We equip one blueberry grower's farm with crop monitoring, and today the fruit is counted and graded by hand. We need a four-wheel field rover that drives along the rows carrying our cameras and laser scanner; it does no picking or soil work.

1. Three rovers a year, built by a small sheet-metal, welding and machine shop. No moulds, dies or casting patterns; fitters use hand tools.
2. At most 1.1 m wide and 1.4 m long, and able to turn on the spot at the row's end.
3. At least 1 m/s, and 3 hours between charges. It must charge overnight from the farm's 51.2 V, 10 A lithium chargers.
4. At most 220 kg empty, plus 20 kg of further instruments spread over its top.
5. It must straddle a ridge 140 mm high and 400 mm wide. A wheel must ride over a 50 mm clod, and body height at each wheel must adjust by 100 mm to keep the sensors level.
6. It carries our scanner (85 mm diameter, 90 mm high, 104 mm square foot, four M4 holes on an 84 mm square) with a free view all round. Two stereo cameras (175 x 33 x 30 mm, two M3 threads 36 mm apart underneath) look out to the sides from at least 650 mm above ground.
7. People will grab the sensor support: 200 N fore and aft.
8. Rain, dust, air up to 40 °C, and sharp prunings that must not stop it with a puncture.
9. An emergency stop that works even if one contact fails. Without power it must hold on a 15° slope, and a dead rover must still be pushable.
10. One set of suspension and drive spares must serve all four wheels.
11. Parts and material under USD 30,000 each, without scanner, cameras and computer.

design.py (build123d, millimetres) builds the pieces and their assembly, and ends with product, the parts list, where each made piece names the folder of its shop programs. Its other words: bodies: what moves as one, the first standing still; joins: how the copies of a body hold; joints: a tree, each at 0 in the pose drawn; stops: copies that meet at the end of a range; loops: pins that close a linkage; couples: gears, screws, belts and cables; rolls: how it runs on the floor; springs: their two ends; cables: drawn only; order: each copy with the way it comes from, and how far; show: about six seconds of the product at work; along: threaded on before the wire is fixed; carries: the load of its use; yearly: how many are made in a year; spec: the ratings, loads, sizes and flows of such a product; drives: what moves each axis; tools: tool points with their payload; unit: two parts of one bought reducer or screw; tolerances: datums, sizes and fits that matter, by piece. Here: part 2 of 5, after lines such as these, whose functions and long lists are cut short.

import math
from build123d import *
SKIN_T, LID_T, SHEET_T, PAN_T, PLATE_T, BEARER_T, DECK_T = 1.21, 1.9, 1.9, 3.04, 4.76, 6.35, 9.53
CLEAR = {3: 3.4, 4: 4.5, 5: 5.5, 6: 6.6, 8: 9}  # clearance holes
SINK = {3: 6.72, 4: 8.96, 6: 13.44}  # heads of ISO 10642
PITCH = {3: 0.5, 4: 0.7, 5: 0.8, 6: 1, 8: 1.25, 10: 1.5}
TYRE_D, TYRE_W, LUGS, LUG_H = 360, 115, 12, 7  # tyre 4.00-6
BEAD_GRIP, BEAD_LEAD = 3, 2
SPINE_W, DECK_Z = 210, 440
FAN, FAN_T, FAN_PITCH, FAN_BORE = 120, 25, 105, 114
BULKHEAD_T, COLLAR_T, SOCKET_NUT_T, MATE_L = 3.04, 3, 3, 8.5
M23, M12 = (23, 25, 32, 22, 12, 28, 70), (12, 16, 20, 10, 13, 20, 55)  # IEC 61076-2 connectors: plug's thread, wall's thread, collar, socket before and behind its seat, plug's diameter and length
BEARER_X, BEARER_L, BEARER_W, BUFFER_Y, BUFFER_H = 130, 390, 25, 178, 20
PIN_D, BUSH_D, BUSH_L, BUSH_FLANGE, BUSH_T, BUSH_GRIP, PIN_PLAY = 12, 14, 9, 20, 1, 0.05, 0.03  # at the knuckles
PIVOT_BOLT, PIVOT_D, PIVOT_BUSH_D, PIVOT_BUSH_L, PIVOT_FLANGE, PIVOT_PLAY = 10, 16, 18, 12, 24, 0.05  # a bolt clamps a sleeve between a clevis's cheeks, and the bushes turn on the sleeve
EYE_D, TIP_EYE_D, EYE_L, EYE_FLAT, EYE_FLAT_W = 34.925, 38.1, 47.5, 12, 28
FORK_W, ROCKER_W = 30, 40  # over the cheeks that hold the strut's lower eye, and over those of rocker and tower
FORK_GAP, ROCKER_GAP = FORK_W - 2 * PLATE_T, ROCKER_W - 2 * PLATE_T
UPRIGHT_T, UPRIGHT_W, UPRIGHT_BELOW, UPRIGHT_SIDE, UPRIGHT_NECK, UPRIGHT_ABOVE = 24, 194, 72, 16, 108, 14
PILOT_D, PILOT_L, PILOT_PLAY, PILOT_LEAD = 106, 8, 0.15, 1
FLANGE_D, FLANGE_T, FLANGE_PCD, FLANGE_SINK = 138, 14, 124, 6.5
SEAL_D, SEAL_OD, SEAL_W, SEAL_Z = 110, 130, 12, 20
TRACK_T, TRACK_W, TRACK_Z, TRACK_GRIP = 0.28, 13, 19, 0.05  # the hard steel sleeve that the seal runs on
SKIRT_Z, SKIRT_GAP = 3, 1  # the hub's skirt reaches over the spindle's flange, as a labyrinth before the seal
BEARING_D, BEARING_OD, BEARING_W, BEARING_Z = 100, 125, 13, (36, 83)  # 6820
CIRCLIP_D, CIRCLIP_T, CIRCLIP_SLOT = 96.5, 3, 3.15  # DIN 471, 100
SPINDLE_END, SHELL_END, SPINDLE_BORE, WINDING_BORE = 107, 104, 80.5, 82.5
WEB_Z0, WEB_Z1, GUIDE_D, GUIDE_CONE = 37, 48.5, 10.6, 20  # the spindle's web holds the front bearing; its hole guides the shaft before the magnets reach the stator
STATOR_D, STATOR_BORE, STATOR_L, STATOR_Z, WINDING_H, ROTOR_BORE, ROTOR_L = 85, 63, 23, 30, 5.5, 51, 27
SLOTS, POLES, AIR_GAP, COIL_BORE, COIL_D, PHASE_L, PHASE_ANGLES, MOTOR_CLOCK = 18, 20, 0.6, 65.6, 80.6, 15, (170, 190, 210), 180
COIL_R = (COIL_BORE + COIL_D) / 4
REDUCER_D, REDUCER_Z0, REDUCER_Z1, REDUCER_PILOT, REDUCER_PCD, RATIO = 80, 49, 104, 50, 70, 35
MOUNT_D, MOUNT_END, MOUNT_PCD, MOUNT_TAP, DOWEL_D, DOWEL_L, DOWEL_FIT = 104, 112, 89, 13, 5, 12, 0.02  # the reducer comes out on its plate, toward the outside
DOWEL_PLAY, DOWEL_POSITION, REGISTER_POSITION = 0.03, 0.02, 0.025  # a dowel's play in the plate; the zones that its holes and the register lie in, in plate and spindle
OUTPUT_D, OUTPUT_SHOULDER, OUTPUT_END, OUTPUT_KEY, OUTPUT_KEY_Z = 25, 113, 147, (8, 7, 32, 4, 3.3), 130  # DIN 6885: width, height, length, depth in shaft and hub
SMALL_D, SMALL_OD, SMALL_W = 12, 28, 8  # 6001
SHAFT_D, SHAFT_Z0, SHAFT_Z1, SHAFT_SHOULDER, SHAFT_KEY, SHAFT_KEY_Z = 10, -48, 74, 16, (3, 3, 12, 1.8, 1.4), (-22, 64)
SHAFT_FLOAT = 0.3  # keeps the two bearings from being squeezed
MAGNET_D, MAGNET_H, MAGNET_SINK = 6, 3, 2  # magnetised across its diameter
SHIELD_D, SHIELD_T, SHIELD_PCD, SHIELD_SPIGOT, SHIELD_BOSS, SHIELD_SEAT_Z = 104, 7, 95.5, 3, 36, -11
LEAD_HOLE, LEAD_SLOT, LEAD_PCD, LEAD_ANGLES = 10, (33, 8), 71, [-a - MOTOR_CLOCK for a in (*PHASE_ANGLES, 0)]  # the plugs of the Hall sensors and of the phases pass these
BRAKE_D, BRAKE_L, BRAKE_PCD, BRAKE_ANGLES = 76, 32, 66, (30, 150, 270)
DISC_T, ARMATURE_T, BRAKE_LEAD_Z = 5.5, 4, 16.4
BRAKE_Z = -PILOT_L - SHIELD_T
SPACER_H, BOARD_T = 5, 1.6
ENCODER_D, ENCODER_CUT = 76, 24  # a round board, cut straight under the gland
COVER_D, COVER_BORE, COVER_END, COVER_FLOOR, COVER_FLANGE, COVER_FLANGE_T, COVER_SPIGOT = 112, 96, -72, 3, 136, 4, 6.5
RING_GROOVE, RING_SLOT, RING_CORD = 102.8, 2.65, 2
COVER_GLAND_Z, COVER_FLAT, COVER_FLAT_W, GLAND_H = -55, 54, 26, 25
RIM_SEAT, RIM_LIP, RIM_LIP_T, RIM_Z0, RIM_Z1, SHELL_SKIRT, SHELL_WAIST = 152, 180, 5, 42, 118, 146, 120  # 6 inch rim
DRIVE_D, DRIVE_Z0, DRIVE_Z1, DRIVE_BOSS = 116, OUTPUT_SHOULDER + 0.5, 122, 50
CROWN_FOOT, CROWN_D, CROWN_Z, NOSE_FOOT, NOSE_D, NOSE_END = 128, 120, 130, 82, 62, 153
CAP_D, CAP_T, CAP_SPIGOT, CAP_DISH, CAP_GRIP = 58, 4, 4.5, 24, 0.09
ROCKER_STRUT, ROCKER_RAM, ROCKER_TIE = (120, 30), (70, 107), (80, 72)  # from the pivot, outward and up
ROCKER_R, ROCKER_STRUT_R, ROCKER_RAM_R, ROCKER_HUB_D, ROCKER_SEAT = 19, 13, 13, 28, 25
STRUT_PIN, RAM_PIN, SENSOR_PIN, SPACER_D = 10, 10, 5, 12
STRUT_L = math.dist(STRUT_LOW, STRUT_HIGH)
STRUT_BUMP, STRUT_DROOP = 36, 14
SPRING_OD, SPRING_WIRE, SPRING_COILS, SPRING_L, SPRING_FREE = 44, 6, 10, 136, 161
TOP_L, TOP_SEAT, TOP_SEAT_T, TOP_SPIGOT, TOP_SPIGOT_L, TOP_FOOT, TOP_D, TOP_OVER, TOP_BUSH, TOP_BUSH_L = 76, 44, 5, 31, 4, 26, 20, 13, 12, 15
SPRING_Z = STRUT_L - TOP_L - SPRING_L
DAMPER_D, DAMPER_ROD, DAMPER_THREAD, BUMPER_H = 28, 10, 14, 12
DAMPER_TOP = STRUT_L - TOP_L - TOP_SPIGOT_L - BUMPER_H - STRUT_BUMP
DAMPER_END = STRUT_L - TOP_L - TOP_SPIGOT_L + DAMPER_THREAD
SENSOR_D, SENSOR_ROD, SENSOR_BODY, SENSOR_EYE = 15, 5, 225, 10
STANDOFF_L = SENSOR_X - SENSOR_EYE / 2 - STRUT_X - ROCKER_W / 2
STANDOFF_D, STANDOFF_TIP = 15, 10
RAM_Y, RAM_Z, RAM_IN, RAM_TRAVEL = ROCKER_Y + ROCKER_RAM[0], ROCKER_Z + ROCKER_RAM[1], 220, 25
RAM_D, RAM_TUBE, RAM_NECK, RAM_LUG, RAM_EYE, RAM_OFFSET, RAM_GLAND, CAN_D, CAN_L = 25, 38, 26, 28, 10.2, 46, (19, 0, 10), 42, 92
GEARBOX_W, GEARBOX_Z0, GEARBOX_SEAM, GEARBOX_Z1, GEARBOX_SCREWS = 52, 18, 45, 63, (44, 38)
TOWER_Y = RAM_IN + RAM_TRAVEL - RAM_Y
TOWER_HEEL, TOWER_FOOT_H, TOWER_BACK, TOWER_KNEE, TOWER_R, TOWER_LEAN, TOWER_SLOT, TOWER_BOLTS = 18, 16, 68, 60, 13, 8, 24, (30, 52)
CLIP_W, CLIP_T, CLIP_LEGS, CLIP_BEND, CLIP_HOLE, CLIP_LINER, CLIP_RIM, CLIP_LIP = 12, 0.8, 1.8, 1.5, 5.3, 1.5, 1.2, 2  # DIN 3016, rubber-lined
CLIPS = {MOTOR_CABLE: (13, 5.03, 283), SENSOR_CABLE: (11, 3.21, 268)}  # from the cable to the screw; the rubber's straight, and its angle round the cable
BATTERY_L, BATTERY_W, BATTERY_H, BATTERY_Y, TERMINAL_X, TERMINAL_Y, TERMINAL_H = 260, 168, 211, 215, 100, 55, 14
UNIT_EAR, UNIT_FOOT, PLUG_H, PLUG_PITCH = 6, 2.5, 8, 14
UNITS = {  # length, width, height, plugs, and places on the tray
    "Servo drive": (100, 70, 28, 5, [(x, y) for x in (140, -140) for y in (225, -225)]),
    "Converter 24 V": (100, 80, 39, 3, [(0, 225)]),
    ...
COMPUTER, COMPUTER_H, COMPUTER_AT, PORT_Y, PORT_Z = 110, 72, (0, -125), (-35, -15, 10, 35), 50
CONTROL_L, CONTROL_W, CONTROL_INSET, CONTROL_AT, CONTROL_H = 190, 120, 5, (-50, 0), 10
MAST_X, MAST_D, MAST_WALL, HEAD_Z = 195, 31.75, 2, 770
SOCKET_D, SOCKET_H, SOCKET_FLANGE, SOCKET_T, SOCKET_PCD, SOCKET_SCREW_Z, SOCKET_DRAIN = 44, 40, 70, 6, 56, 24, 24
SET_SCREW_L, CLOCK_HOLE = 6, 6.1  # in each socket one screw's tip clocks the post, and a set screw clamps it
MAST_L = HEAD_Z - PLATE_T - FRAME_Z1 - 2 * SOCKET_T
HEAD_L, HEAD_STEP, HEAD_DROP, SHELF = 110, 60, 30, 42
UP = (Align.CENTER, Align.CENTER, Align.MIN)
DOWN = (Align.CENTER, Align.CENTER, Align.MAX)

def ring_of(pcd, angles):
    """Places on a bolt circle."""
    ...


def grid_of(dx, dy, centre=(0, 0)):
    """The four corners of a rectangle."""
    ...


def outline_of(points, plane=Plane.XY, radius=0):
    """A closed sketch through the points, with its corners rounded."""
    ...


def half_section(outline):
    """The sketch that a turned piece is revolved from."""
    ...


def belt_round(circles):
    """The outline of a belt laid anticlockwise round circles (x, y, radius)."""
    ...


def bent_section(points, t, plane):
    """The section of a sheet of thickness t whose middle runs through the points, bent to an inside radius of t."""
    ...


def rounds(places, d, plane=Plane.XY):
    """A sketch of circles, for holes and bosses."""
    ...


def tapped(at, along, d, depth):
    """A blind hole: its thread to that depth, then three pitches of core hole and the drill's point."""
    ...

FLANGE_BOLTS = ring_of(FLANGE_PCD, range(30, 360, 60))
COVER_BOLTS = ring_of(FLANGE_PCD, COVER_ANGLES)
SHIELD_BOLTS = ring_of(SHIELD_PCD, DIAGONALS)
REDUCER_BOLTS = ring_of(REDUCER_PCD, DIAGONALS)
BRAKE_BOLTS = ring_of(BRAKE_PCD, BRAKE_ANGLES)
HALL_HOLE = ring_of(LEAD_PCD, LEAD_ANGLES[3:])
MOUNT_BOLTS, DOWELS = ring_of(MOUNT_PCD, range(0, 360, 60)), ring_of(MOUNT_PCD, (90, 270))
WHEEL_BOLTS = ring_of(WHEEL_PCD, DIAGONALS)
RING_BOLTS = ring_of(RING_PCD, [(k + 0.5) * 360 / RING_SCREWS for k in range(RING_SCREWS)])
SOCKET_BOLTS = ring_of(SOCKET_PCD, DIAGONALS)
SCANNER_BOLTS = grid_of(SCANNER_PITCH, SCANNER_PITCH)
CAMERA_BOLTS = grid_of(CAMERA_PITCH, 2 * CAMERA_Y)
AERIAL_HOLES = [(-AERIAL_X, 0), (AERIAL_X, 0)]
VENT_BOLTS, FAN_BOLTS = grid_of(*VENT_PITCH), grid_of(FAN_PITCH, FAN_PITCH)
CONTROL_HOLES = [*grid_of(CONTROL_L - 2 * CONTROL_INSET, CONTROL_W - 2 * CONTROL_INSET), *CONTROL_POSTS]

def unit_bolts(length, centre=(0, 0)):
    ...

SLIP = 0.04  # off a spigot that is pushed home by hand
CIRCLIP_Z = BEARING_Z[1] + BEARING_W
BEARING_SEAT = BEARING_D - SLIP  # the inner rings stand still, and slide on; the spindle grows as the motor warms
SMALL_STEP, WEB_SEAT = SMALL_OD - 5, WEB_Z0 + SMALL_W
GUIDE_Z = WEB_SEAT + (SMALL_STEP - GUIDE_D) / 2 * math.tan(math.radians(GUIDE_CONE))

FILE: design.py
SPINDLE_SECTION = [
    (STATOR_D + 0.05, -PILOT_L, 0.5), (PILOT_D - PILOT_PLAY, -PILOT_L, 0.5), (PILOT_D - PILOT_PLAY, 0), (FLANGE_D, 0, 0.5), (FLANGE_D, FLANGE_T, 0.5), (SEAL_D, FLANGE_T),
    (SEAL_D, BEARING_Z[0], 1.5), (BEARING_SEAT, BEARING_Z[0]), (BEARING_SEAT, SPINDLE_END, 1), (SPINDLE_BORE, SPINDLE_END, 0.5), (SPINDLE_BORE, WEB_Z1), (GUIDE_D, WEB_Z1),
    (GUIDE_D, GUIDE_Z), (SMALL_STEP, WEB_SEAT), (SMALL_OD, WEB_SEAT), (SMALL_OD, WEB_Z0, 0.5), (WINDING_BORE, WEB_Z0), (WINDING_BORE, STATOR_Z), (STATOR_D + 0.05, STATOR_Z)]
CIRCLIP_GROOVE = [(CIRCLIP_D, CIRCLIP_Z), (BEARING_D, CIRCLIP_Z), (BEARING_D, CIRCLIP_Z + CIRCLIP_SLOT), (CIRCLIP_D, CIRCLIP_Z + CIRCLIP_SLOT)]
RING_Z = (COVER_SPIGOT / 2 - UPRIGHT_T, -PILOT_L / 2)  # an O-ring at each end of the upright's bore
COVER_GROOVE, SPINDLE_GROOVE = ([(d, z + s * RING_SLOT / 2) for d, s in ((RING_GROOVE, -1), (PILOT_D, -1), (PILOT_D, 1), (RING_GROOVE, 1))] for z in RING_Z)
DOWEL_Z = MOUNT_END - DOWEL_L


def make_spindle():  # houses motor and reducer, and carries the wheel's bearings
    with BuildPart() as spindle:
        revolve(half_section(SPINDLE_SECTION), Axis.Z)
        for groove in (CIRCLIP_GROOVE, SPINDLE_GROOVE):
            revolve(half_section(groove), Axis.Z, mode=Mode.SUBTRACT)
        extrude(rounds(FLANGE_BOLTS, 6), FLANGE_T, mode=Mode.SUBTRACT)
        add([tapped((x, y, -PILOT_L), (0, 0, 1), 4, 10) for x, y in SHIELD_BOLTS], mode=Mode.SUBTRACT)
        add([tapped((x, y, SPINDLE_END), (0, 0, -1), 4, MOUNT_TAP) for x, y in MOUNT_BOLTS], mode=Mode.SUBTRACT)
        extrude(rounds(DOWELS, DOWEL_D - DOWEL_FIT, Plane.XY.offset(DOWEL_Z - 1)), DOWEL_L, mode=Mode.SUBTRACT)
    return spindle.part


MOUNT_SECTION = [(REDUCER_PILOT, REDUCER_Z1, 0.5), (SPINDLE_BORE - SLIP, REDUCER_Z1, 0.5), (SPINDLE_BORE - SLIP, SPINDLE_END), (MOUNT_D, SPINDLE_END), (MOUNT_D, MOUNT_END, 0.5), (REDUCER_PILOT, MOUNT_END)]


def make_reducer_plate():  # two dowels take the reducer's torque into the spindle
    with BuildPart() as plate:
        revolve(half_section(MOUNT_SECTION), Axis.Z)
        for places, d in ((REDUCER_BOLTS, 6), (MOUNT_BOLTS, 4)):
            with Locations(*[(x, y, MOUNT_END) for x, y in places]):
                CounterSinkHole(CLEAR[d] / 2, SINK[d] / 2, MOUNT_END - REDUCER_Z1, 90)
        extrude(rounds(DOWELS, DOWEL_D + DOWEL_PLAY, Plane.XY.offset(DOWEL_Z)), DOWEL_L, mode=Mode.SUBTRACT)
    return plate.part


ROTOR_Z1 = STATOR_Z + (ROTOR_L - STATOR_L) / 2
SHAFT_SEAT = SMALL_D + 0.01  # k5
SHAFT_SECTION = [
    (0, SHAFT_Z0 + MAGNET_SINK), (MAGNET_D + 0.1, SHAFT_Z0 + MAGNET_SINK), (MAGNET_D + 0.1, SHAFT_Z0), (SHAFT_D - 0.02, SHAFT_Z0, 0.5), (SHAFT_D - 0.02, SHIELD_SEAT_Z - 1),
    (SHAFT_SEAT, SHIELD_SEAT_Z - 1, 0.5), (SHAFT_SEAT, SHIELD_SEAT_Z + SMALL_W), (SHAFT_SHOULDER, SHIELD_SEAT_Z + SMALL_W), (SHAFT_SHOULDER, ROTOR_Z1 - ROTOR_L),
    (ROTOR_BORE - 0.03, ROTOR_Z1 - ROTOR_L, 0.5), (ROTOR_BORE - 0.03, ROTOR_Z1), (ROTOR_BORE + 4, ROTOR_Z1), (ROTOR_BORE + 4, ROTOR_Z1 + 3, 0.5), (SHAFT_SHOULDER, ROTOR_Z1 + 3),
    (SHAFT_SHOULDER, WEB_Z0), (SHAFT_SEAT, WEB_Z0), (SHAFT_SEAT, WEB_SEAT + 1, 0.5), (SHAFT_D - 0.02, WEB_SEAT + 1), (SHAFT_D - 0.02, SHAFT_Z1, 0.5), (0, SHAFT_Z1)]


def keyseat_plane(key, shaft, z):
    """The floor of a keyseat on the +Y side of a shaft along Z."""
    return Plane((0, shaft / 2 - key[3], z), (0, 0, 1), (0, 1, 0))


def keyseat(key, shaft, z):
    with BuildSketch(keyseat_plane(key, shaft, z), mode=Mode.PRIVATE) as floor:
        SlotOverall(key[2], key[0])
    return floor.sketch


def keyed_bore(key, shaft, z):
    with BuildSketch(Plane.XY.offset(z), mode=Mode.PRIVATE) as bore:
        Circle(shaft / 2)
        Rectangle(key[0], shaft / 2 + key[4], align=(Align.CENTER, Align.MIN))
    return bore.sketch


def make_rotor_shaft():
    with BuildPart() as shaft:
        revolve(half_section(SHAFT_SECTION), Axis.Z)
        for z in SHAFT_KEY_Z:
            extrude(keyseat(SHAFT_KEY, SHAFT_D, z), SHAFT_KEY[1], mode=Mode.SUBTRACT)
    return shaft.part


SHIELD_SECTION = [
    (SMALL_STEP, BRAKE_Z), (SHIELD_D, BRAKE_Z, 0.5), (SHIELD_D, -PILOT_L), (STATOR_D, -PILOT_L), (STATOR_D, SHIELD_SPIGOT - PILOT_L, 0.5), (SHIELD_BOSS, SHIELD_SPIGOT - PILOT_L),
    (SHIELD_BOSS, SHIELD_SEAT_Z + SMALL_W, 0.5), (SMALL_OD, SHIELD_SEAT_Z + SMALL_W, 0.5), (SMALL_OD, SHIELD_SEAT_Z - SHAFT_FLOAT), (SMALL_STEP, SHIELD_SEAT_Z - SHAFT_FLOAT)]


def lead_slot():
    with BuildSketch(Plane.XY.offset(BRAKE_Z), mode=Mode.PRIVATE) as slot:
        with PolarLocations(LEAD_PCD / 2, 1, LEAD_ANGLES[1]):
            SlotOverall(*LEAD_SLOT, rotation=90)
    return slot.sketch


def make_end_shield():  # carries the rear bearing; the brake rubs on its back
    with BuildPart() as shield:
        revolve(half_section(SHIELD_SECTION), Axis.Z)
        for places, d in ((SHIELD_BOLTS, CLEAR[4]), (BRAKE_BOLTS, 4), (HALL_HOLE, LEAD_HOLE)):
            extrude(rounds(places, d, Plane.XY.offset(BRAKE_Z)), SHIELD_T + SHIELD_SPIGOT, mode=Mode.SUBTRACT)
        extrude(lead_slot(), SHIELD_T + SHIELD_SPIGOT, mode=Mode.SUBTRACT)
    return shield.part


COVER_SECTION = [
    (0, COVER_END), (COVER_D, COVER_END, 2), (COVER_D, -UPRIGHT_T - COVER_FLANGE_T), (COVER_FLANGE, -UPRIGHT_T - COVER_FLANGE_T, 0.5), (COVER_FLANGE, -UPRIGHT_T), (PILOT_D - PILOT_PLAY, -UPRIGHT_T),
    (PILOT_D - PILOT_PLAY, COVER_SPIGOT - UPRIGHT_T, 0.5), (COVER_BORE, COVER_SPIGOT - UPRIGHT_T, 0.5), (COVER_BORE, COVER_END + COVER_FLOOR), (0, COVER_END + COVER_FLOOR)]


def make_motor_cover():
    with BuildPart() as cover:
        revolve(half_section(COVER_SECTION), Axis.Z)
        revolve(half_section(COVER_GROOVE), Axis.Z, mode=Mode.SUBTRACT)
        extrude(rounds(COVER_BOLTS, CLEAR[4], Plane.XY.offset(-UPRIGHT_T)), -COVER_FLANGE_T, mode=Mode.SUBTRACT)
        with Locations((0, COVER_FLAT, COVER_GLAND_Z)):  # the gland's seat
            Box(COVER_D, COVER_D, COVER_FLAT_W, align=(Align.CENTER, Align.MIN, Align.CENTER), mode=Mode.SUBTRACT)
        extrude(rounds([(0, COVER_GLAND_Z)], 16, Plane.XZ), -COVER_D, mode=Mode.SUBTRACT)
    return cover.part


SHELL_SEAT = BEARING_OD - 0.05  # P7: the outer rings turn under the load, and the shell grows as it warms
SKIRT_BORE, SKIRT_FLOOR = FLANGE_D + 2 * SKIRT_GAP, FLANGE_T + SKIRT_GAP
SHELL_SECTION = [
    (SKIRT_BORE, SKIRT_Z, 0.5), (SHELL_SKIRT, SKIRT_Z, 1), (SHELL_SKIRT, RIM_Z0 - RIM_LIP_T), (RIM_LIP, RIM_Z0 - RIM_LIP_T, 1.5), (RIM_LIP, RIM_Z0, 1.5), (RIM_SEAT, RIM_Z0), (RIM_SEAT, SHELL_END, BEAD_LEAD),
    (SHELL_SEAT, SHELL_END, 0.5), (SHELL_SEAT, BEARING_Z[1]), (SHELL_WAIST, BEARING_Z[1]), (SHELL_WAIST, BEARING_Z[0] + BEARING_W), (SHELL_SEAT, BEARING_Z[0] + BEARING_W),
    (SHELL_SEAT, SEAL_Z + SEAL_W, 0.5), (SEAL_OD, SEAL_Z + SEAL_W), (SEAL_OD, SKIRT_FLOOR, 0.5), (SKIRT_BORE, SKIRT_FLOOR)]


def make_hub_shell():
    """The rim's inner part, which turns on the spindle; its bead seat is knurled."""
    with BuildPart() as shell:
        revolve(half_section(SHELL_SECTION), Axis.Z)
        add([tapped((x, y, SHELL_END), (0, 0, -1), 5, 13) for x, y in RING_BOLTS], mode=Mode.SUBTRACT)
    return shell.part


SLEEVE_D, SLEEVE_COLLAR, SLEEVE_LAND = 107, SHELL_WAIST - 1, 13  # the collar centres it in the shell until the spindle enters
SLEEVE_Z0, SLEEVE_Z1 = BEARING_Z[0] + BEARING_W, BEARING_Z[1]
SLEEVE_SECTION = [(BEARING_D + 0.1, SLEEVE_Z0, 1), (SLEEVE_D, SLEEVE_Z0, 0.5), (SLEEVE_D, SLEEVE_Z0 + SLEEVE_LAND), (SLEEVE_COLLAR, SLEEVE_Z0 + SLEEVE_LAND, 0.5)]
SLEEVE_SECTION += [(d, SLEEVE_Z0 + SLEEVE_Z1 - z, *edge) for d, z, *edge in reversed(SLEEVE_SECTION)]


def make_bearing_sleeve():  # between the wheel bearings' inner rings
    with BuildPart() as sleeve:
        revolve(half_section(SLEEVE_SECTION), Axis.Z)
    return sleeve.part


HUB_FACE = RIM_Z1 + RIM_LIP_T
HUB_COVER_SECTION = [
    (DRIVE_D + 2, SHELL_END - 4, 0.5), (SHELL_SEAT - SLIP, SHELL_END - 4, 0.5), (SHELL_SEAT - SLIP, SHELL_END), (RIM_SEAT, SHELL_END, BEAD_LEAD), (RIM_SEAT, RIM_Z1), (RIM_LIP, RIM_Z1, 1.5), (RIM_LIP, HUB_FACE, 1.5),
    (CROWN_FOOT, HUB_FACE), (CROWN_D, CROWN_Z), (NOSE_FOOT, CROWN_Z), (NOSE_D, NOSE_END), (DRIVE_BOSS, NOSE_END, 0.5), (DRIVE_BOSS, DRIVE_Z1, 0.5), (DRIVE_D + 2, DRIVE_Z1)]


def make_hub_cover():
    """The rim's outer flange, with the nose that the cap sits in."""
    with BuildPart() as cover:
        revolve(half_section(HUB_COVER_SECTION), Axis.Z)
        extrude(rounds(RING_BOLTS, CLEAR[5], Plane.XY.offset(SHELL_END)), HUB_FACE - SHELL_END, mode=Mode.SUBTRACT)
        extrude(rounds(WHEEL_BOLTS, CLEAR[8], Plane.XY.offset(DRIVE_Z1)), CROWN_Z - DRIVE_Z1, mode=Mode.SUBTRACT)
    return cover.part


DRIVE_SECTION = [(OUTPUT_D, DRIVE_Z0, 0.5), (DRIVE_D, DRIVE_Z0, 0.5), (DRIVE_D, DRIVE_Z1, 0.5), (DRIVE_BOSS - SLIP, DRIVE_Z1), (DRIVE_BOSS - SLIP, OUTPUT_END + 1, 1), (OUTPUT_D, OUTPUT_END + 1, 0.5)]


def make_drive_hub():
    with BuildPart() as hub:
        revolve(half_section(DRIVE_SECTION), Axis.Z)
        extrude(keyed_bore(OUTPUT_KEY, OUTPUT_D, DRIVE_Z0), OUTPUT_END, mode=Mode.SUBTRACT)
        extrude(rounds(WHEEL_BOLTS, 8, Plane.XY.offset(DRIVE_Z0)), DRIVE_Z1 - DRIVE_Z0, mode=Mode.SUBTRACT)
    return hub.part


CAP_SECTION = [
    (0, NOSE_END - CAP_SPIGOT), (DRIVE_BOSS + CAP_GRIP, NOSE_END - CAP_SPIGOT, 0.5), (DRIVE_BOSS + CAP_GRIP, NOSE_END), (CAP_D, NOSE_END), (CAP_D, NOSE_END + CAP_T, 1.5),
    (CAP_DISH, NOSE_END + CAP_T), (CAP_DISH, NOSE_END + CAP_T - 1), (0, NOSE_END + CAP_T - 1)]


def make_hub_cap():
    with BuildPart() as cap:
        revolve(half_section(CAP_SECTION), Axis.Z)
    return cap.part


def make_encoder_board():
    with BuildPart() as board:
        with BuildSketch():
            Circle(ENCODER_D / 2)
            with Locations((0, ENCODER_CUT)):
                Rectangle(ENCODER_D, ENCODER_D, align=(Align.CENTER, Align.MIN), mode=Mode.SUBTRACT)
        extrude(amount=BOARD_T)
        extrude(rounds(BRAKE_BOLTS, 4.3), BOARD_T, mode=Mode.SUBTRACT)
    return board.part


# ---------------------------------------------------------------- Strut, rocker and tower
TOP_SECTION = [(0, -TOP_SPIGOT_L), (TOP_SPIGOT, -TOP_SPIGOT_L, 1), (TOP_SPIGOT, 0), (TOP_SEAT, 0), (TOP_SEAT, TOP_SEAT_T, 1), (TOP_FOOT, TOP_SEAT_T), (TOP_D, TOP_L - 2 * TOP_OVER), (TOP_D, TOP_L + TOP_OVER, 2), (0, TOP_L + TOP_OVER)]


def make_strut_top():
    """The spring bears on Z = 0; the damper's rod screws in from below."""
    with BuildPart() as top:
        revolve(half_section(TOP_SECTION), Axis.Z)
        add(tapped((0, 0, -TOP_SPIGOT_L), (0, 0, 1), DAMPER_ROD, DAMPER_THREAD + 3), mode=Mode.SUBTRACT)
        extrude(rounds([(0, TOP_L)], TOP_BUSH, Plane.YZ), TOP_D, both=True, mode=Mode.SUBTRACT)
    return top.part


def make_spring():
    with BuildPart() as spring:
        Cylinder(SPRING_OD / 2, SPRING_L, align=UP)
        Cylinder(SPRING_OD / 2 - SPRING_WIRE, SPRING_L, align=UP, mode=Mode.SUBTRACT)
    return spring.part


def make_rocker_plate():
    """The holes for the strut's and the actuator's pin are reamed in line after welding."""
    with BuildPart() as plate:
        extrude(belt_round([(0, 0, ROCKER_R), (*ROCKER_STRUT, ROCKER_STRUT_R), (*ROCKER_RAM, ROCKER_RAM_R)]), PLATE_T)
        for at, d in (((0, 0), ROCKER_SEAT + 0.2), (ROCKER_STRUT, STRUT_PIN), (ROCKER_RAM, RAM_PIN), (ROCKER_TIE, CLEAR[6])):
            extrude(rounds([at], d), PLATE_T, mode=Mode.SUBTRACT)
    return plate.part


ROCKER_HUB_SECTION = [(PIVOT_BUSH_D, -EYE_L / 2, 0.5), (ROCKER_SEAT, -EYE_L / 2, 0.5), (ROCKER_SEAT, -ROCKER_GAP / 2), (ROCKER_HUB_D, -ROCKER_GAP / 2)]
ROCKER_HUB_SECTION += [(d, -z, *edge) for d, z, *edge in reversed(ROCKER_HUB_SECTION)]
SPACER_SECTION = [(CLEAR[6], -ROCKER_GAP / 2), (SPACER_D, -ROCKER_GAP / 2, 0.5), (SPACER_D, ROCKER_GAP / 2, 0.5), (CLEAR[6], ROCKER_GAP / 2)]
STANDOFF_SECTION = [(0, 0), (STANDOFF_D, 0, 0.5), (STANDOFF_D, STANDOFF_L / 2), (STANDOFF_TIP, STANDOFF_L), (0, STANDOFF_L)]
TOMMY_Z, TOMMY_D = 27, 3


def make_rocker_hub():
    with BuildPart() as hub:
        revolve(half_section(ROCKER_HUB_SECTION), Axis.Z)
    return hub.part


def make_rocker_spacer():
    with BuildPart() as spacer:
        revolve(half_section(SPACER_SECTION), Axis.Z)
    return spacer.part


def make_sensor_pin():
    """The nut of the strut's upper pin; the travel sensor hangs on its tip."""
    with BuildPart() as pin:
        revolve(half_section(STANDOFF_SECTION), Axis.Z)
        add([tapped((0, 0, 0), (0, 0, 1), 8, 15), tapped((0, 0, STANDOFF_L), (0, 0, -1), 4, 10)], mode=Mode.SUBTRACT)
        extrude(rounds([(0, TOMMY_Z)], TOMMY_D, Plane.YZ), STANDOFF_D, both=True, mode=Mode.SUBTRACT)
    return pin.part


TOWER_H = RAM_Z - DECK_Z
TOWER_LINE = [
    (TOWER_HEEL, 0), (SPINE_W / 2, 0), (TOWER_Y + TOWER_R + TOWER_LEAN, TOWER_KNEE), (TOWER_Y + TOWER_R, TOWER_H + TOWER_R), (TOWER_Y - TOWER_R, TOWER_H + TOWER_R),
    (TOWER_Y - TOWER_R + TOWER_LEAN, TOWER_KNEE), (TOWER_BACK, TOWER_KNEE - 15), (TOWER_BACK, TOWER_FOOT_H), (TOWER_HEEL, TOWER_FOOT_H)]
TOWER_CORNER = 6


def tower_slot():
    with BuildSketch(Plane.YZ.offset(TOWER_Y), mode=Mode.PRIVATE) as slot:
        with Locations((TOWER_H - TOWER_SLOT, 0)):
            RectangleRounded(TOWER_SLOT + 3 * TOWER_R, RAM_LUG + 0.5, TOWER_CORNER, align=(Align.MIN, Align.CENTER))
    return slot.sketch


def make_tower():
    """Holds the rear eye of the far side's actuator; X runs outward from the deck's middle, Y up."""
    with BuildPart() as tower:
        extrude(outline_of(TOWER_LINE, radius=TOWER_CORNER), ROCKER_W / 2, both=True)
        extrude(tower_slot(), 3 * TOWER_R, both=True, mode=Mode.SUBTRACT)
        extrude(rounds([(TOWER_Y, TOWER_H)], RAM_PIN), ROCKER_W, both=True, mode=Mode.SUBTRACT)
        extrude(rounds([(x, 0) for x in TOWER_BOLTS], CLEAR[8], Plane.XZ), -TOWER_FOOT_H, mode=Mode.SUBTRACT)
    return tower.part


# ---------------------------------------------------------------- Mast and controller board
SOCKET_SECTION = [(SOCKET_DRAIN, 0), (SOCKET_FLANGE, 0, 0.5), (SOCKET_FLANGE, SOCKET_T, 0.5), (SOCKET_D, SOCKET_T), (SOCKET_D, SOCKET_H, 1), (MAST_D + 0.15, SOCKET_H, 0.5), (MAST_D + 0.15, SOCKET_T), (SOCKET_DRAIN, SOCKET_T)]


def make_mast_socket():
    with BuildPart() as socket:
        revolve(half_section(SOCKET_SECTION), Axis.Z)
        extrude(rounds(SOCKET_BOLTS, CLEAR[4]), SOCKET_T, mode=Mode.SUBTRACT)
        extrude(rounds([(0, SOCKET_SCREW_Z)], 6, Plane.YZ), SOCKET_D, both=True, mode=Mode.SUBTRACT)  # set screw and clocking screw
    return socket.part


CLOCK_Z = (SOCKET_SCREW_Z - SOCKET_T, MAST_L + SOCKET_T - SOCKET_SCREW_Z)


def make_mast_post():
    with BuildPart() as post:
        Cylinder(MAST_D / 2, MAST_L, align=UP)
        Cylinder(MAST_D / 2 - MAST_WALL, MAST_L, align=UP, mode=Mode.SUBTRACT)
        extrude(rounds([(0, z) for z in CLOCK_Z], CLOCK_HOLE, Plane.YZ), -MAST_D, mode=Mode.SUBTRACT)
    return post.part


HEAD_LINE = [(HEAD_STEP + SHELF, -PLATE_T / 2 - HEAD_DROP), (HEAD_STEP, -PLATE_T / 2 - HEAD_DROP), (HEAD_STEP, -PLATE_T / 2)]
HEAD_LINE += [(-y, z) for y, z in reversed(HEAD_LINE)]


def make_head_plate():
    """The scanner stands on Z = 0, and a camera on the shelf at each side."""
    with BuildPart() as plate:
        extrude(bent_section(HEAD_LINE, PLATE_T, Plane.YZ), HEAD_L / 2, both=True)
        for places, d in ((SOCKET_BOLTS + SCANNER_BOLTS + AERIAL_HOLES, 4), (CAMERA_BOLTS, CLEAR[3])):
            extrude(rounds(places, d), -2 * HEAD_DROP, mode=Mode.SUBTRACT)
    return plate.part


def make_controller_board():
    with BuildPart() as board:
        Box(CONTROL_L, CONTROL_W, BOARD_T, align=UP)
        extrude(rounds(CONTROL_HOLES, 3.2), BOARD_T, mode=Mode.SUBTRACT)
    return board.part


# ---------------------------------------------------------------- Bought: fasteners and bearings
CAP_HEADS = {3: (5.5, 2.5), 4: (7, 3), 5: (8.5, 4), 6: (10, 5), 8: (13, 6), 10: (16, 8)}  # ISO 4762: head, key
BUTTON_HEADS = {3: (5.7, 1.65, 2), 4: (7.6, 2.2, 2.5), 5: (9.5, 2.75, 3), 6: (10.5, 3.3, 4), 8: (14, 4.4, 5)}  # ISO 7380: head, height, key
SHOULDERS = {5: (4, 8, 3, 2, 1, 9, 4, 2.5), 10: (8, 13, 6.25, 2.8, 2, 16, 7, 5), 12: (10, 16, 7.91, 3, 2, 18, 8, 6)}  # thread, its length, neck, its length, relief, head, height, key
LOCK_NUTS = {4: (7, 3.2, 5), 6: (10, 5.2, 7), 8: (13, 6.8, 9.2), 10: (16, 8.4, 11.4)}  # ISO 10511: flats, hexagon, height


def hexagon(flats, z=0):
    with BuildSketch(Plane.XY.offset(z), mode=Mode.PRIVATE) as sketch:
        RegularPolygon(flats / 2, 6, major_radius=False)
    return sketch.sketch


def turned(section):
    with BuildPart() as part:
        revolve(half_section(section), Axis.Z)
    return part.part


def sleeve(bore, d, z0, z1):
    return turned([(bore, z0), (d, z0), (d, z1), (bore, z1)])


def socket_screw(section, key, depth):
    with BuildPart() as screw:
        revolve(half_section(section), Axis.Z)
        extrude(hexagon(key, section[-1][1]), -depth, mode=Mode.SUBTRACT)
    return screw.part


def cap_screw(d, length):
    head, key = CAP_HEADS[d]
    return socket_screw([(0, -length), (d, -length, 0.1 * d), (d, 0), (head, 0), (head, d, 0.08 * d), (0, d)], key, 0.55 * d)


def button_screw(d, length):
    head, high, key = BUTTON_HEADS[d]
    return socket_screw([(0, -length), (d, -length, 0.1 * d), (d, 0), (head, 0), (head, 0.15 * high), (0.8 * head, 0.65 * high), (0.5 * head, high), (0, high)], key, 0.6 * high)


def sunk_screw(d, length):
    return socket_screw([(0, -length), (d, -length, 0.1 * d), (d, (d - SINK[d]) / 2), (SINK[d], 0), (0, 0)], BUTTON_HEADS[d][2], 0.43 * d)


def set_screw(d, length):
    return socket_screw([(0, -length), (d, -length, 0.1 * d), (d, 0), (0, 0)], d / 2, 2.3)


def shoulder_screw(d, length):
    """The shoulder's end lies on Z = 0."""
    thread, tail, neck, neck_l, relief, head, high, key = SHOULDERS[d]
    return socket_screw([
        (0, -tail), (thread, -tail, 0.6 * PITCH[thread]), (thread, -neck_l), (neck, -neck_l), (neck, 0), (d - PIN_PLAY, 0, 0.03 * d), (d - PIN_PLAY, length - relief), (0.94 * d, length - relief), (0.94 * d, length),
        (head, length), (head, length + high, 0.04 * head), (0, length + high)], key, 0.6 * high)


def tapping_screw(d, length):
    with BuildPart() as screw:
        revolve(half_section([(0, -length), (0.8, -length), (d, 3.1 - length), (d, 0), (7.4, 0), (7.4, 1.9), (4.9, 3.2), (0, 3.2)]), Axis.Z)
        with Locations((0, 0, 3.2)):
            Box(4, 0.9, 1.7, align=DOWN, mode=Mode.SUBTRACT)
            Box(0.9, 4, 1.7, align=DOWN, mode=Mode.SUBTRACT)
    return screw.part


def nut(d, flats, high, collar=0):
    with BuildPart() as part:
        extrude(hexagon(flats), high)
        if collar:
            Cylinder(0.46 * flats, collar, align=UP)
        Cylinder(d / 2, high + collar, align=UP, mode=Mode.SUBTRACT)
    return part.part


def lock_nut(d):
    return nut(d, *LOCK_NUTS[d])


def key(size):
    with BuildPart() as part:
        with BuildSketch():
            SlotOverall(size[2], size[0])
        extrude(amount=size[1])
    return part.part


def make_gland():
    d, flats, high, bore = 16, 19, GLAND_H, 10
    with BuildPart() as part:
        revolve(half_section([(bore, -8), (d, -8), (d, 3.5), (0.85 * flats, 3.5), (0.85 * flats, 5.5), (1.12 * flats, 5.5), (1.12 * flats, high - 5), (0.8 * flats, high), (bore, high)]), Axis.Z)
        extrude(hexagon(flats), 3.5)
        Cylinder(bore / 2, high, align=UP, mode=Mode.SUBTRACT)
    return part.part


def clip_eye(d):
    """The middle of a P-clip's eye; the cable runs along Y, and the legs point along X."""
    return 0, 0, d / 2 + CLIP_LINER + CLIP_T


def clip_band(d):
    z, screw = clip_eye(d)[2], CLIPS[d][0]
    end = screw + CLIP_W / 2
    r, bend, upper = z - CLIP_T / 2, CLIP_BEND + CLIP_T / 2, CLIP_LEGS - CLIP_T / 2
    fall = math.degrees(math.asin((z - upper - bend) / (r + bend)))
    heel = (r + bend) * math.cos(math.radians(fall))
    with BuildPart() as band:
        with BuildLine(Plane.XZ) as path:
            Line((end, CLIP_T / 2), (0, CLIP_T / 2))
            CenterArc((0, z), r, -90, -270 - fall)
            CenterArc((heel, upper + bend), bend, 180 - fall, 90 + fall)
            Line((heel, upper), (end, upper))
        with BuildSketch(Plane((end, 0, CLIP_T / 2), (0, 1, 0), (-1, 0, 0))):
            Rectangle(CLIP_W, CLIP_T)
        sweep(path=path.line)
        extrude(rounds([(screw, 0)], CLIP_HOLE), CLIP_LEGS, mode=Mode.SUBTRACT)
        fillet(band.edges().filter_by(Axis.Z).group_by(Axis.X)[-1], 0.4 * CLIP_W)
    return band.part


def clip_liner(d):
    """A rubber channel that grips the band's edges; the screw presses its lips flat on the bracket."""
    _, run, arc = CLIPS[d]
    with BuildPart() as liner:
        with BuildSketch(Plane.YZ) as channel:
            with Locations((0, CLIP_LINER / 2)):
                Rectangle(CLIP_W + 2 * CLIP_RIM, CLIP_LINER + 2 * CLIP_T)
            with Locations((0, CLIP_T / 2)):
                Rectangle(CLIP_W + 0.1, CLIP_T + 0.1, mode=Mode.SUBTRACT)
            Rectangle(CLIP_W - 2 * CLIP_LIP, 2 * CLIP_T, mode=Mode.SUBTRACT)
        extrude(amount=run)
        revolve(channel.sketch, Axis(clip_eye(d), (0, 1, 0)), arc)
        split(bisect_by=Plane.XY)
    return liner.part


def wall_socket(size):
    """Goes in from behind with its leads, up to its collar on Z = 0; an M12 has its thread inside, an M23 outside."""
    mate, d, collar, nose, tail, *_ = size
    mouth = [(d, nose, 0.4), (mate, nose), (mate, nose - MATE_L - 0.5), (0, nose - MATE_L - 0.5)] if size is M12 else [(d, nose - MATE_L), (mate, nose - MATE_L), (mate, nose, 0.4), (0, nose)]
    return turned([(0, -tail), (d, -tail, 1), (d, -COLLAR_T), (collar, -COLLAR_T), (collar, 0), (d, 0), *mouth])


def cable_plug(size):
    """Its front end lies on Z = 0."""
    mate, *_, d, length = size
    ring = [(0, 0), (mate, 0, 0.4), (mate, MATE_L), (d, MATE_L)] if size is M12 else [(0, MATE_L + 0.5), (mate, MATE_L + 0.5), (mate, 0), (d, 0, 0.5)]
    return turned([*ring, (d, length / 4), (d - 1, length / 4), (d - 1, length - 10), (d - 3, length - 10), (d - 3, length, 2), (0, length)])

def flanged_bush(bore, d, length, flange):
    return turned([(bore, BUSH_T - length), (d + BUSH_GRIP, BUSH_T - length, 0.4), (d + BUSH_GRIP, 0), (flange, 0), (flange, BUSH_T), (bore, BUSH_T, 0.3)])


def inner_ring(bore, d, w):
    return turned([(bore, 0, 0.5), (d, 0), (d, w), (bore, w, 0.5)])


def outer_ring(inner, lip, d, w):
    """With its seals, which reach to the inner ring."""
    return turned([(inner + 0.1, 0.3), (lip, 0.3), (lip, 0), (d, 0, 0.5), (d, w, 0.5), (lip, w), (lip, w - 0.3), (inner + 0.1, w - 0.3)])


def make_hub_seal():
    lip = [(0, 0.72), (5, 0.28), (0, 0.1), (0, 0.04), (5, 0), (18.6, 0), (20.3, 0.1), (20.3, 0.9), (18.6, 1), (14.4, 1), (14.4, 0.28), (8, 0.28), (8, 0.9), (5, 0.95)]
    return turned([(SEAL_D + max(d, 2 * TRACK_T), z * SEAL_W) for d, z in lip])


def make_circlip():
    with BuildPart() as clip:
        with BuildSketch():
            with Locations((0, 1.8)):
                Circle(CIRCLIP_D / 2 + 7.2)
            with Locations((0, -CIRCLIP_D / 2 - 4)):
                RectangleRounded(24, 9, 2)
                Rectangle(9.8, 20, mode=Mode.SUBTRACT)
                with GridLocations(16.8, 0, 2, 1):
                    Circle(1.75, mode=Mode.SUBTRACT)
            Circle(CIRCLIP_D / 2, mode=Mode.SUBTRACT)
        extrude(amount=CIRCLIP_T)
    return clip.part


def make_o_ring():
    with BuildPart() as ring:
        Torus((RING_GROOVE + RING_CORD) / 2, RING_CORD / 2)
    return ring.part


def make_standoff():
    with BuildPart() as post:
        revolve(half_section([(0, 0), (6.5, 0, 0.44), (6.5, CONTROL_H, 0.44), (3, CONTROL_H), (3, CONTROL_H - 6), (0, CONTROL_H - 6)]), Axis.Z)
        extrude(hexagon(5.5).rotate(Axis.Z, 30), CONTROL_H, mode=Mode.INTERSECT)
        revolve(half_section([(0, -6), (3, -6, 0.3), (3, -0.75), (2.35, -0.75), (2.35, 0), (0, 0)]), Axis.Z)
    return post.part


def make_buffer():
    return turned([(0, -18), (6, -18), (6, 0), (20, 0), (20, BUFFER_H), (6, BUFFER_H), (6, BUFFER_H - 6), (0, BUFFER_H - 6)])


# ---------------------------------------------------------------- Bought: wheel and drive
def make_tyre():
    """Foam-filled, with chevron lugs that run from the crown over each shoulder; the rim stretches and squeezes its beads."""
    r, half, bead, seat = TYRE_D / 2, TYRE_W / 2, (RIM_Z1 - RIM_Z0 + BEAD_GRIP) / 2, (RIM_SEAT - BEAD_GRIP) / 2

    def carcass(crown, side):
        with BuildSketch(Plane.XZ, mode=Mode.PRIVATE) as section:
            with BuildLine():
                Polyline((RIM_LIP / 2 + 1, -bead), (seat, -bead), (seat, bead), (RIM_LIP / 2 + 1, bead))
                for s in (-1, 1):
                    ThreePointArc((RIM_LIP / 2 + 1, s * bead), (0.72 * r, s * side), (crown - 15, s * 0.72 * side))
                ThreePointArc((crown - 15, -0.72 * side), (crown, 0), (crown - 15, 0.72 * side))
            make_face()
        return section.sketch

    with BuildPart() as lug:
        revolve(carcass(r, half), Axis.Z)
        Cylinder(0.79 * r, 2 * TYRE_W, mode=Mode.SUBTRACT)
        with BuildSketch(Plane((-0.5 * r, 0, 0), (0, -1, 0), (-1, 0, 0))):
            Polygon((34, -5), (14, -5), (-12, 26), (-32, half + 2), (-6, half + 2), (10, 26), align=None)
        extrude(amount=r, mode=Mode.INTERSECT)
    with BuildPart() as tyre:
        revolve(carcass(r - LUG_H, half - 2), Axis.Z)
        left = lug.part.rotate(Axis.Z, 4)
        right = left.mirror(Plane.XY).rotate(Axis.Z, 180 / LUGS)
        add([row.rotate(Axis.Z, k * 360 / LUGS) for row in (left, right) for k in range(LUGS)])
    return tyre.part


def make_stator():
    """The motor's parts have the stack's seated end on Z = 0, and the leads at +Z."""
    with BuildPart() as stack:
        revolve(half_section([(STATOR_BORE, 0), (STATOR_D, 0), (STATOR_D, STATOR_L), (STATOR_BORE, STATOR_L)]), Axis.Z)
        with PolarLocations(STATOR_BORE / 2, SLOTS):
            Box(2.4, 1.2, STATOR_L, align=UP, mode=Mode.SUBTRACT)
    return stack.part


def make_windings():
    with BuildPart() as coils:
        for z, way in ((0, -1), (STATOR_L, 1)):
            revolve(half_section([(COIL_BORE, z), (COIL_D, z), (COIL_D, z + way * WINDING_H, 1.65), (COIL_BORE, z + way * WINDING_H, 1.65)]), Axis.Z)
            with Locations((0, 0, z + way * WINDING_H)):
                with PolarLocations(COIL_R, SLOTS):
                    Box(9.5, 1.07, 1.5 * WINDING_H, mode=Mode.SUBTRACT)
    return coils.part


def make_motor_leads():
    """Three phase leads, and a half ring of board with the Hall sensors."""
    top = STATOR_L + WINDING_H
    with BuildPart() as leads:
        with Locations((0, 0, top)):
            Cylinder(COIL_R + 2, 1.2, align=UP)
            Cylinder(STATOR_BORE / 2 + 0.4, 1.2, align=UP, mode=Mode.SUBTRACT)
            Box(STATOR_D, STATOR_D, 9, align=(Align.MAX, Align.CENTER, Align.CENTER), mode=Mode.SUBTRACT)
        with Locations(*[(COIL_R, k * 1.4, top) for k in range(-2, 3)]):
            Box(1.2, 1.2, 2.5, align=UP)
        with Locations(*[Rot(0, 0, k * 240 / POLES) * Pos(STATOR_BORE / 2 + 0.65, 0, STATOR_L + 0.2) for k in (-1, 0, 1)]):
            Box(1, 2.8, WINDING_H + 0.8, align=UP)
        extrude(rounds(ring_of(2 * COIL_R, PHASE_ANGLES), 2, Plane.XY.offset(top)), PHASE_L)
    return leads.part


def make_rotor():
    with BuildPart() as rotor:
        with Locations((0, 0, STATOR_L / 2)):
            Cylinder(STATOR_BORE / 2 - AIR_GAP, ROTOR_L)
            Cylinder(ROTOR_BORE / 2, ROTOR_L, mode=Mode.SUBTRACT)
            with PolarLocations(STATOR_BORE / 2 - AIR_GAP, POLES):
                Box(5.94, 0.5, ROTOR_L, mode=Mode.SUBTRACT)
    return rotor.part


SUN_Z, CARRIER_Z, GEARS_END = REDUCER_Z0 + 1, 78, 99


def make_reducer_case():
    with BuildPart() as case:
        revolve(half_section([
            (23, REDUCER_Z0), (REDUCER_D, REDUCER_Z0, 1), (REDUCER_D, REDUCER_Z1, 1), (REDUCER_PILOT - SLIP, REDUCER_Z1), (REDUCER_PILOT - SLIP, REDUCER_Z1 + 4, 0.5), (30, REDUCER_Z1 + 4),
            (30, GEARS_END), (63, GEARS_END), (63, SUN_Z + 2), (23, SUN_Z + 2)]), Axis.Z)
        extrude(rounds(REDUCER_BOLTS, 6, Plane.XY.offset(REDUCER_Z1)), -12, mode=Mode.SUBTRACT)
    return case.part


def make_reducer_input():
    with BuildPart() as sun:
        revolve(half_section([(0, SUN_Z + SHAFT_D / 2 + 1), (SHAFT_D + 2, SUN_Z), (20, SUN_Z), (20, SUN_Z + 2.1), (26, SUN_Z + 2.1), (26, CARRIER_Z - 0.5), (0, CARRIER_Z - 0.5)]), Axis.Z)
        extrude(keyed_bore(SHAFT_KEY, SHAFT_D, SUN_Z), SHAFT_Z1 + 1 - SUN_Z, mode=Mode.SUBTRACT)
    return sun.part


def make_reducer_output():
    with BuildPart() as carrier:
        revolve(half_section([(0, CARRIER_Z), (61, CARRIER_Z), (61, GEARS_END - 0.1), (29.9, GEARS_END - 0.1), (29.9, OUTPUT_SHOULDER), (OUTPUT_D - 0.02, OUTPUT_SHOULDER), (OUTPUT_D - 0.02, OUTPUT_END, 0.5), (0, OUTPUT_END)]), Axis.Z)
        extrude(keyseat(OUTPUT_KEY, OUTPUT_D, OUTPUT_KEY_Z), OUTPUT_KEY[1], mode=Mode.SUBTRACT)
    return carrier.part


BRAKE_SLEEVES = [(x, -y) for x, y in BRAKE_BOLTS]


def make_brake_body():
    """The coil on its three sleeves, which stand on Z = 0."""
    coil = DISC_T + ARMATURE_T + 0.15
    with BuildPart() as brake:
        revolve(half_section([(19, coil), (BRAKE_D, coil), (BRAKE_D, BRAKE_L, 0.76), (47.5, BRAKE_L), (47.5, BRAKE_L - 0.8), (19, BRAKE_L - 0.8)]), Axis.Z)
        extrude(rounds(BRAKE_SLEEVES, 7), coil + 1)
        extrude(rounds(BRAKE_SLEEVES, 4.3), BRAKE_L, mode=Mode.SUBTRACT)
        with Locations((0, -BRAKE_D / 2, BRAKE_LEAD_Z)):
            Box(4, 6, 2.5, mode=Mode.SUBTRACT)
    return brake.part


def make_brake_armature():
    with BuildPart() as plate:
        revolve(half_section([(19, DISC_T), (BRAKE_D - 1, DISC_T), (BRAKE_D - 1, DISC_T + ARMATURE_T), (19, DISC_T + ARMATURE_T)]), Axis.Z)
        extrude(rounds(BRAKE_SLEEVES, 7.4), BRAKE_L, mode=Mode.SUBTRACT)
    return plate.part


def make_brake_disc():
    with BuildPart() as disc:
        Cylinder(28.5, DISC_T, align=UP)
        Cylinder(9, 14, align=UP)
        extrude(keyed_bore(SHAFT_KEY, SHAFT_D, 0), 14, mode=Mode.SUBTRACT)
    return disc.part


# ---------------------------------------------------------------- Bought: damper, actuator and travel sensor; each has its lower eye at the origin, along X, or along Y for the actuator
def eye_ring(z, bore, d, width):
    with BuildPart(mode=Mode.PRIVATE) as ring:
        with BuildSketch(Plane.YZ):
            with Locations((0, z)):
                Circle(d / 2)
                Circle(bore / 2, mode=Mode.SUBTRACT)
        extrude(amount=width / 2, both=True)
    return ring.part


def make_damper_body():
    with BuildPart() as damper:
        revolve(half_section([
            (0, 7), (16, 7), (16, 18), (DAMPER_D, 24), (DAMPER_D, SPRING_Z - 8), (SPRING_OD + 2, SPRING_Z - 8, 1), (SPRING_OD + 2, SPRING_Z), (TOP_SPIGOT, SPRING_Z), (TOP_SPIGOT, SPRING_Z + 4), (DAMPER_D, SPRING_Z + 4),
            (DAMPER_D, DAMPER_TOP, 1), (DAMPER_ROD + 0.1, DAMPER_TOP), (DAMPER_ROD + 0.1, DAMPER_TOP - 20), (22, DAMPER_TOP - 20), (22, 30), (0, 30)]), Axis.Z)
        add(eye_ring(0, STRUT_PIN + 0.05, 24, TOP_D))
    return damper.part


def make_damper_rod():
    piston = DAMPER_TOP - 20 - STRUT_DROOP
    return turned([(0, piston - 14), (21.9, piston - 14), (21.9, piston), (DAMPER_ROD, piston), (DAMPER_ROD, DAMPER_END, 1), (0, DAMPER_END)])


def make_actuator_housing():
    """Its pin runs along Y, and the gearbox reaches toward -X."""
    top, screws, back = RAM_IN - RAM_NECK, grid_of(*GEARBOX_SCREWS, (-RAM_OFFSET / 2, 0)), Plane.XY.offset(GEARBOX_Z0)
    with BuildPart() as housing:
        with BuildSketch(back):
            with Locations((-RAM_OFFSET / 2, 0)):
                SlotCenterToCenter(RAM_OFFSET, GEARBOX_W)
        extrude(amount=GEARBOX_Z1 - GEARBOX_Z0)
        fillet(housing.edges().group_by(Axis.Z)[0] + housing.edges().group_by(Axis.Z)[-1], 2.5)
        with BuildSketch(Plane.XY.offset(GEARBOX_SEAM)):
            with Locations((-RAM_OFFSET / 2, 0)):
                SlotCenterToCenter(RAM_OFFSET, GEARBOX_W + 1)
                SlotCenterToCenter(RAM_OFFSET, GEARBOX_W - 1, mode=Mode.SUBTRACT)
        extrude(amount=0.6, mode=Mode.SUBTRACT)
        with BuildSketch(back):  # the sunk screws of the gearbox's cover
            with Locations(*screws):
                Circle(4)
                Circle(3, mode=Mode.SUBTRACT)
                RegularPolygon(1.5, 6)
        extrude(amount=3, mode=Mode.SUBTRACT)
        Box(RAM_LUG, RAM_LUG, GEARBOX_Z0, align=UP)
        Cylinder(RAM_LUG / 2, RAM_LUG, rotation=(90, 0, 0))
        Cylinder(RAM_EYE / 2, RAM_LUG, rotation=(90, 0, 0), mode=Mode.SUBTRACT)
        revolve(half_section([(0, GEARBOX_Z1 - 1), (RAM_TUBE, GEARBOX_Z1 - 1), (RAM_TUBE, top - 14), (RAM_TUBE + 3, top - 14), (RAM_TUBE + 3, top), (0, top)]), Axis.Z)
        extrude(rounds([(0, 0)], RAM_D + 0.3, Plane.XY.offset(GEARBOX_Z1 - 2)), RAM_IN, mode=Mode.SUBTRACT)
        with Locations(RAM_GLAND):
            Cylinder(4, GEARBOX_Z0 - RAM_GLAND[2], align=UP)
    return housing.part


def make_actuator_motor():
    with BuildPart() as motor:
        extrude(rounds([(-RAM_OFFSET, 0)], CAN_D, Plane.XY.offset(GEARBOX_Z1)), CAN_L)
        fillet(motor.edges().group_by(Axis.Z)[-1], 3)
    return motor.part


def make_actuator_rod():
    with BuildPart() as rod:
        revolve(half_section([(0, GEARBOX_Z1), (RAM_D, GEARBOX_Z1), (RAM_D, RAM_IN + RAM_D / 2, 2), (0, RAM_IN + RAM_D / 2)]), Axis.Z)
        extrude(rounds([(0, RAM_IN)], RAM_EYE, Plane.XZ), RAM_D, both=True, mode=Mode.SUBTRACT)
    return rod.part


def make_sensor_body():
    with BuildPart() as sensor:
        revolve(half_section([(0, 5), (7, 5), (7, 36), (SENSOR_D, 40), (SENSOR_D, SENSOR_BODY, 1), (SENSOR_ROD + 0.1, SENSOR_BODY), (SENSOR_ROD + 0.1, 100), (0, 100)]), Axis.Z)
        add(eye_ring(0, SENSOR_PIN + 0.05, 16, SENSOR_EYE - 0.2))
    return sensor.part


def make_sensor_rod():
    with BuildPart() as rod:
        revolve(half_section([(0, 150), (SENSOR_ROD, 150), (SENSOR_ROD, STRUT_L - 5), (0, STRUT_L - 5)]), Axis.Z)
        add(eye_ring(STRUT_L, SENSOR_PIN + 0.05, 16, SENSOR_EYE - 0.2))
    return rod.part


# ---------------------------------------------------------------- Bought: electrics
def rounded_block(length, width, radius, z=0):
    with BuildSketch(Plane.XY.offset(z), mode=Mode.PRIVATE) as sketch:
        RectangleRounded(length, width, radius)
    return sketch.sketch


def plug_x(count, k):
    return (k - (count - 1) / 2) * PLUG_PITCH


def cased_unit(name):
    """A case on a foot with two ears, with a row of keyed plugs on top; the large ones have cooling fins."""
    length, width, high, plugs, _ = UNITS[name]
    with BuildPart() as unit:
        extrude(rounded_block(length + 4 * UNIT_EAR, width, 3), UNIT_FOOT)
        extrude(rounded_block(length, width, 3), high)
        extrude(rounds(unit_bolts(length), CLEAR[4]), UNIT_FOOT, mode=Mode.SUBTRACT)
        if width > 50 and high > 27:
            with Locations(*[(0, s * y, high) for s in (-1, 1) for y in range(12, width // 2 - 4, 8)]):
                Box(length, 4, 6, align=DOWN, mode=Mode.SUBTRACT)
        with Locations(*[(plug_x(plugs, k), 0, high) for k in range(plugs)]):
            Box(PLUG_PITCH - 2, 12, PLUG_H, align=UP)
    return unit.part


def make_computer():
    with BuildPart() as computer:
        extrude(rounded_block(COMPUTER + 4 * UNIT_EAR, COMPUTER, 6), UNIT_FOOT)
        extrude(rounded_block(COMPUTER, COMPUTER, 6), COMPUTER_H)
        extrude(rounds(unit_bolts(COMPUTER), CLEAR[4]), UNIT_FOOT, mode=Mode.SUBTRACT)
        with Locations((0, 0, COMPUTER_H)):
            with GridLocations(0, 10, 1, 9):
                Box(COMPUTER - 20, 4, 8, align=DOWN, mode=Mode.SUBTRACT)
        with Locations(*[(s * COMPUTER / 2, y, PORT_Z) for s in (-1, 1) for y in PORT_Y]):
            Box(2 * PLUG_H, 12, 10)
    return computer.part


def make_battery():
    with BuildPart() as battery:
        Box(BATTERY_L, BATTERY_W, BATTERY_H, align=UP)
        fillet(battery.edges(), 4)
        extrude(rounds([(-TERMINAL_X, TERMINAL_Y), (TERMINAL_X, TERMINAL_Y)], 20, Plane.XY.offset(BATTERY_H)), TERMINAL_H)
    return battery.part


def make_fan_frame():
    """With closed corners, for screws through both flanges."""
    with BuildPart() as frame:
        extrude(rounded_block(FAN, FAN, 6), FAN_T)
        extrude(rounds([(0, 0)], FAN_BORE), FAN_T, mode=Mode.SUBTRACT)
        extrude(rounds(FAN_BOLTS, 4.3), FAN_T, mode=Mode.SUBTRACT)
        Cylinder(21, 3.4, align=UP)
        Box(FAN - 2, 4, 3.4, align=UP)
        Box(4, FAN - 2, 3.4, align=UP)
    return frame.part


def make_fan_rotor():
    with BuildPart() as rotor:
        with Locations((0, 0, 3.4)):
            Cylinder(21, FAN_T - 4, align=UP)
        with Locations((0, 0, 14)):
            with PolarLocations(36, 7):
                Box(35, 22, 1.4, rotation=(42, 0, 0))
    return rotor.part


def make_stop_body():
    return turned([(0, -13), (22, -13), (22, 0), (29.5, 0), (29.5, 11, 1), (18.3, 11), (18.3, 5), (0, 5)])


def make_stop_head():
    with BuildPart() as head:
        revolve(half_section([(0, 10), (18, 10), (18, 20), (40, 20, 1), (40, 39), (0, 39)]), Axis.Z)
        fillet(head.edges().group_by(Axis.Z)[-1], 9)
    return head.part


def make_stop_contacts():
    with BuildPart() as contacts:
        extrude(rounded_block(29.5, 29.5, 2, -13), -6)
        extrude(rounded_block(19.7, 38, 1, -19), -28)
    return contacts.part
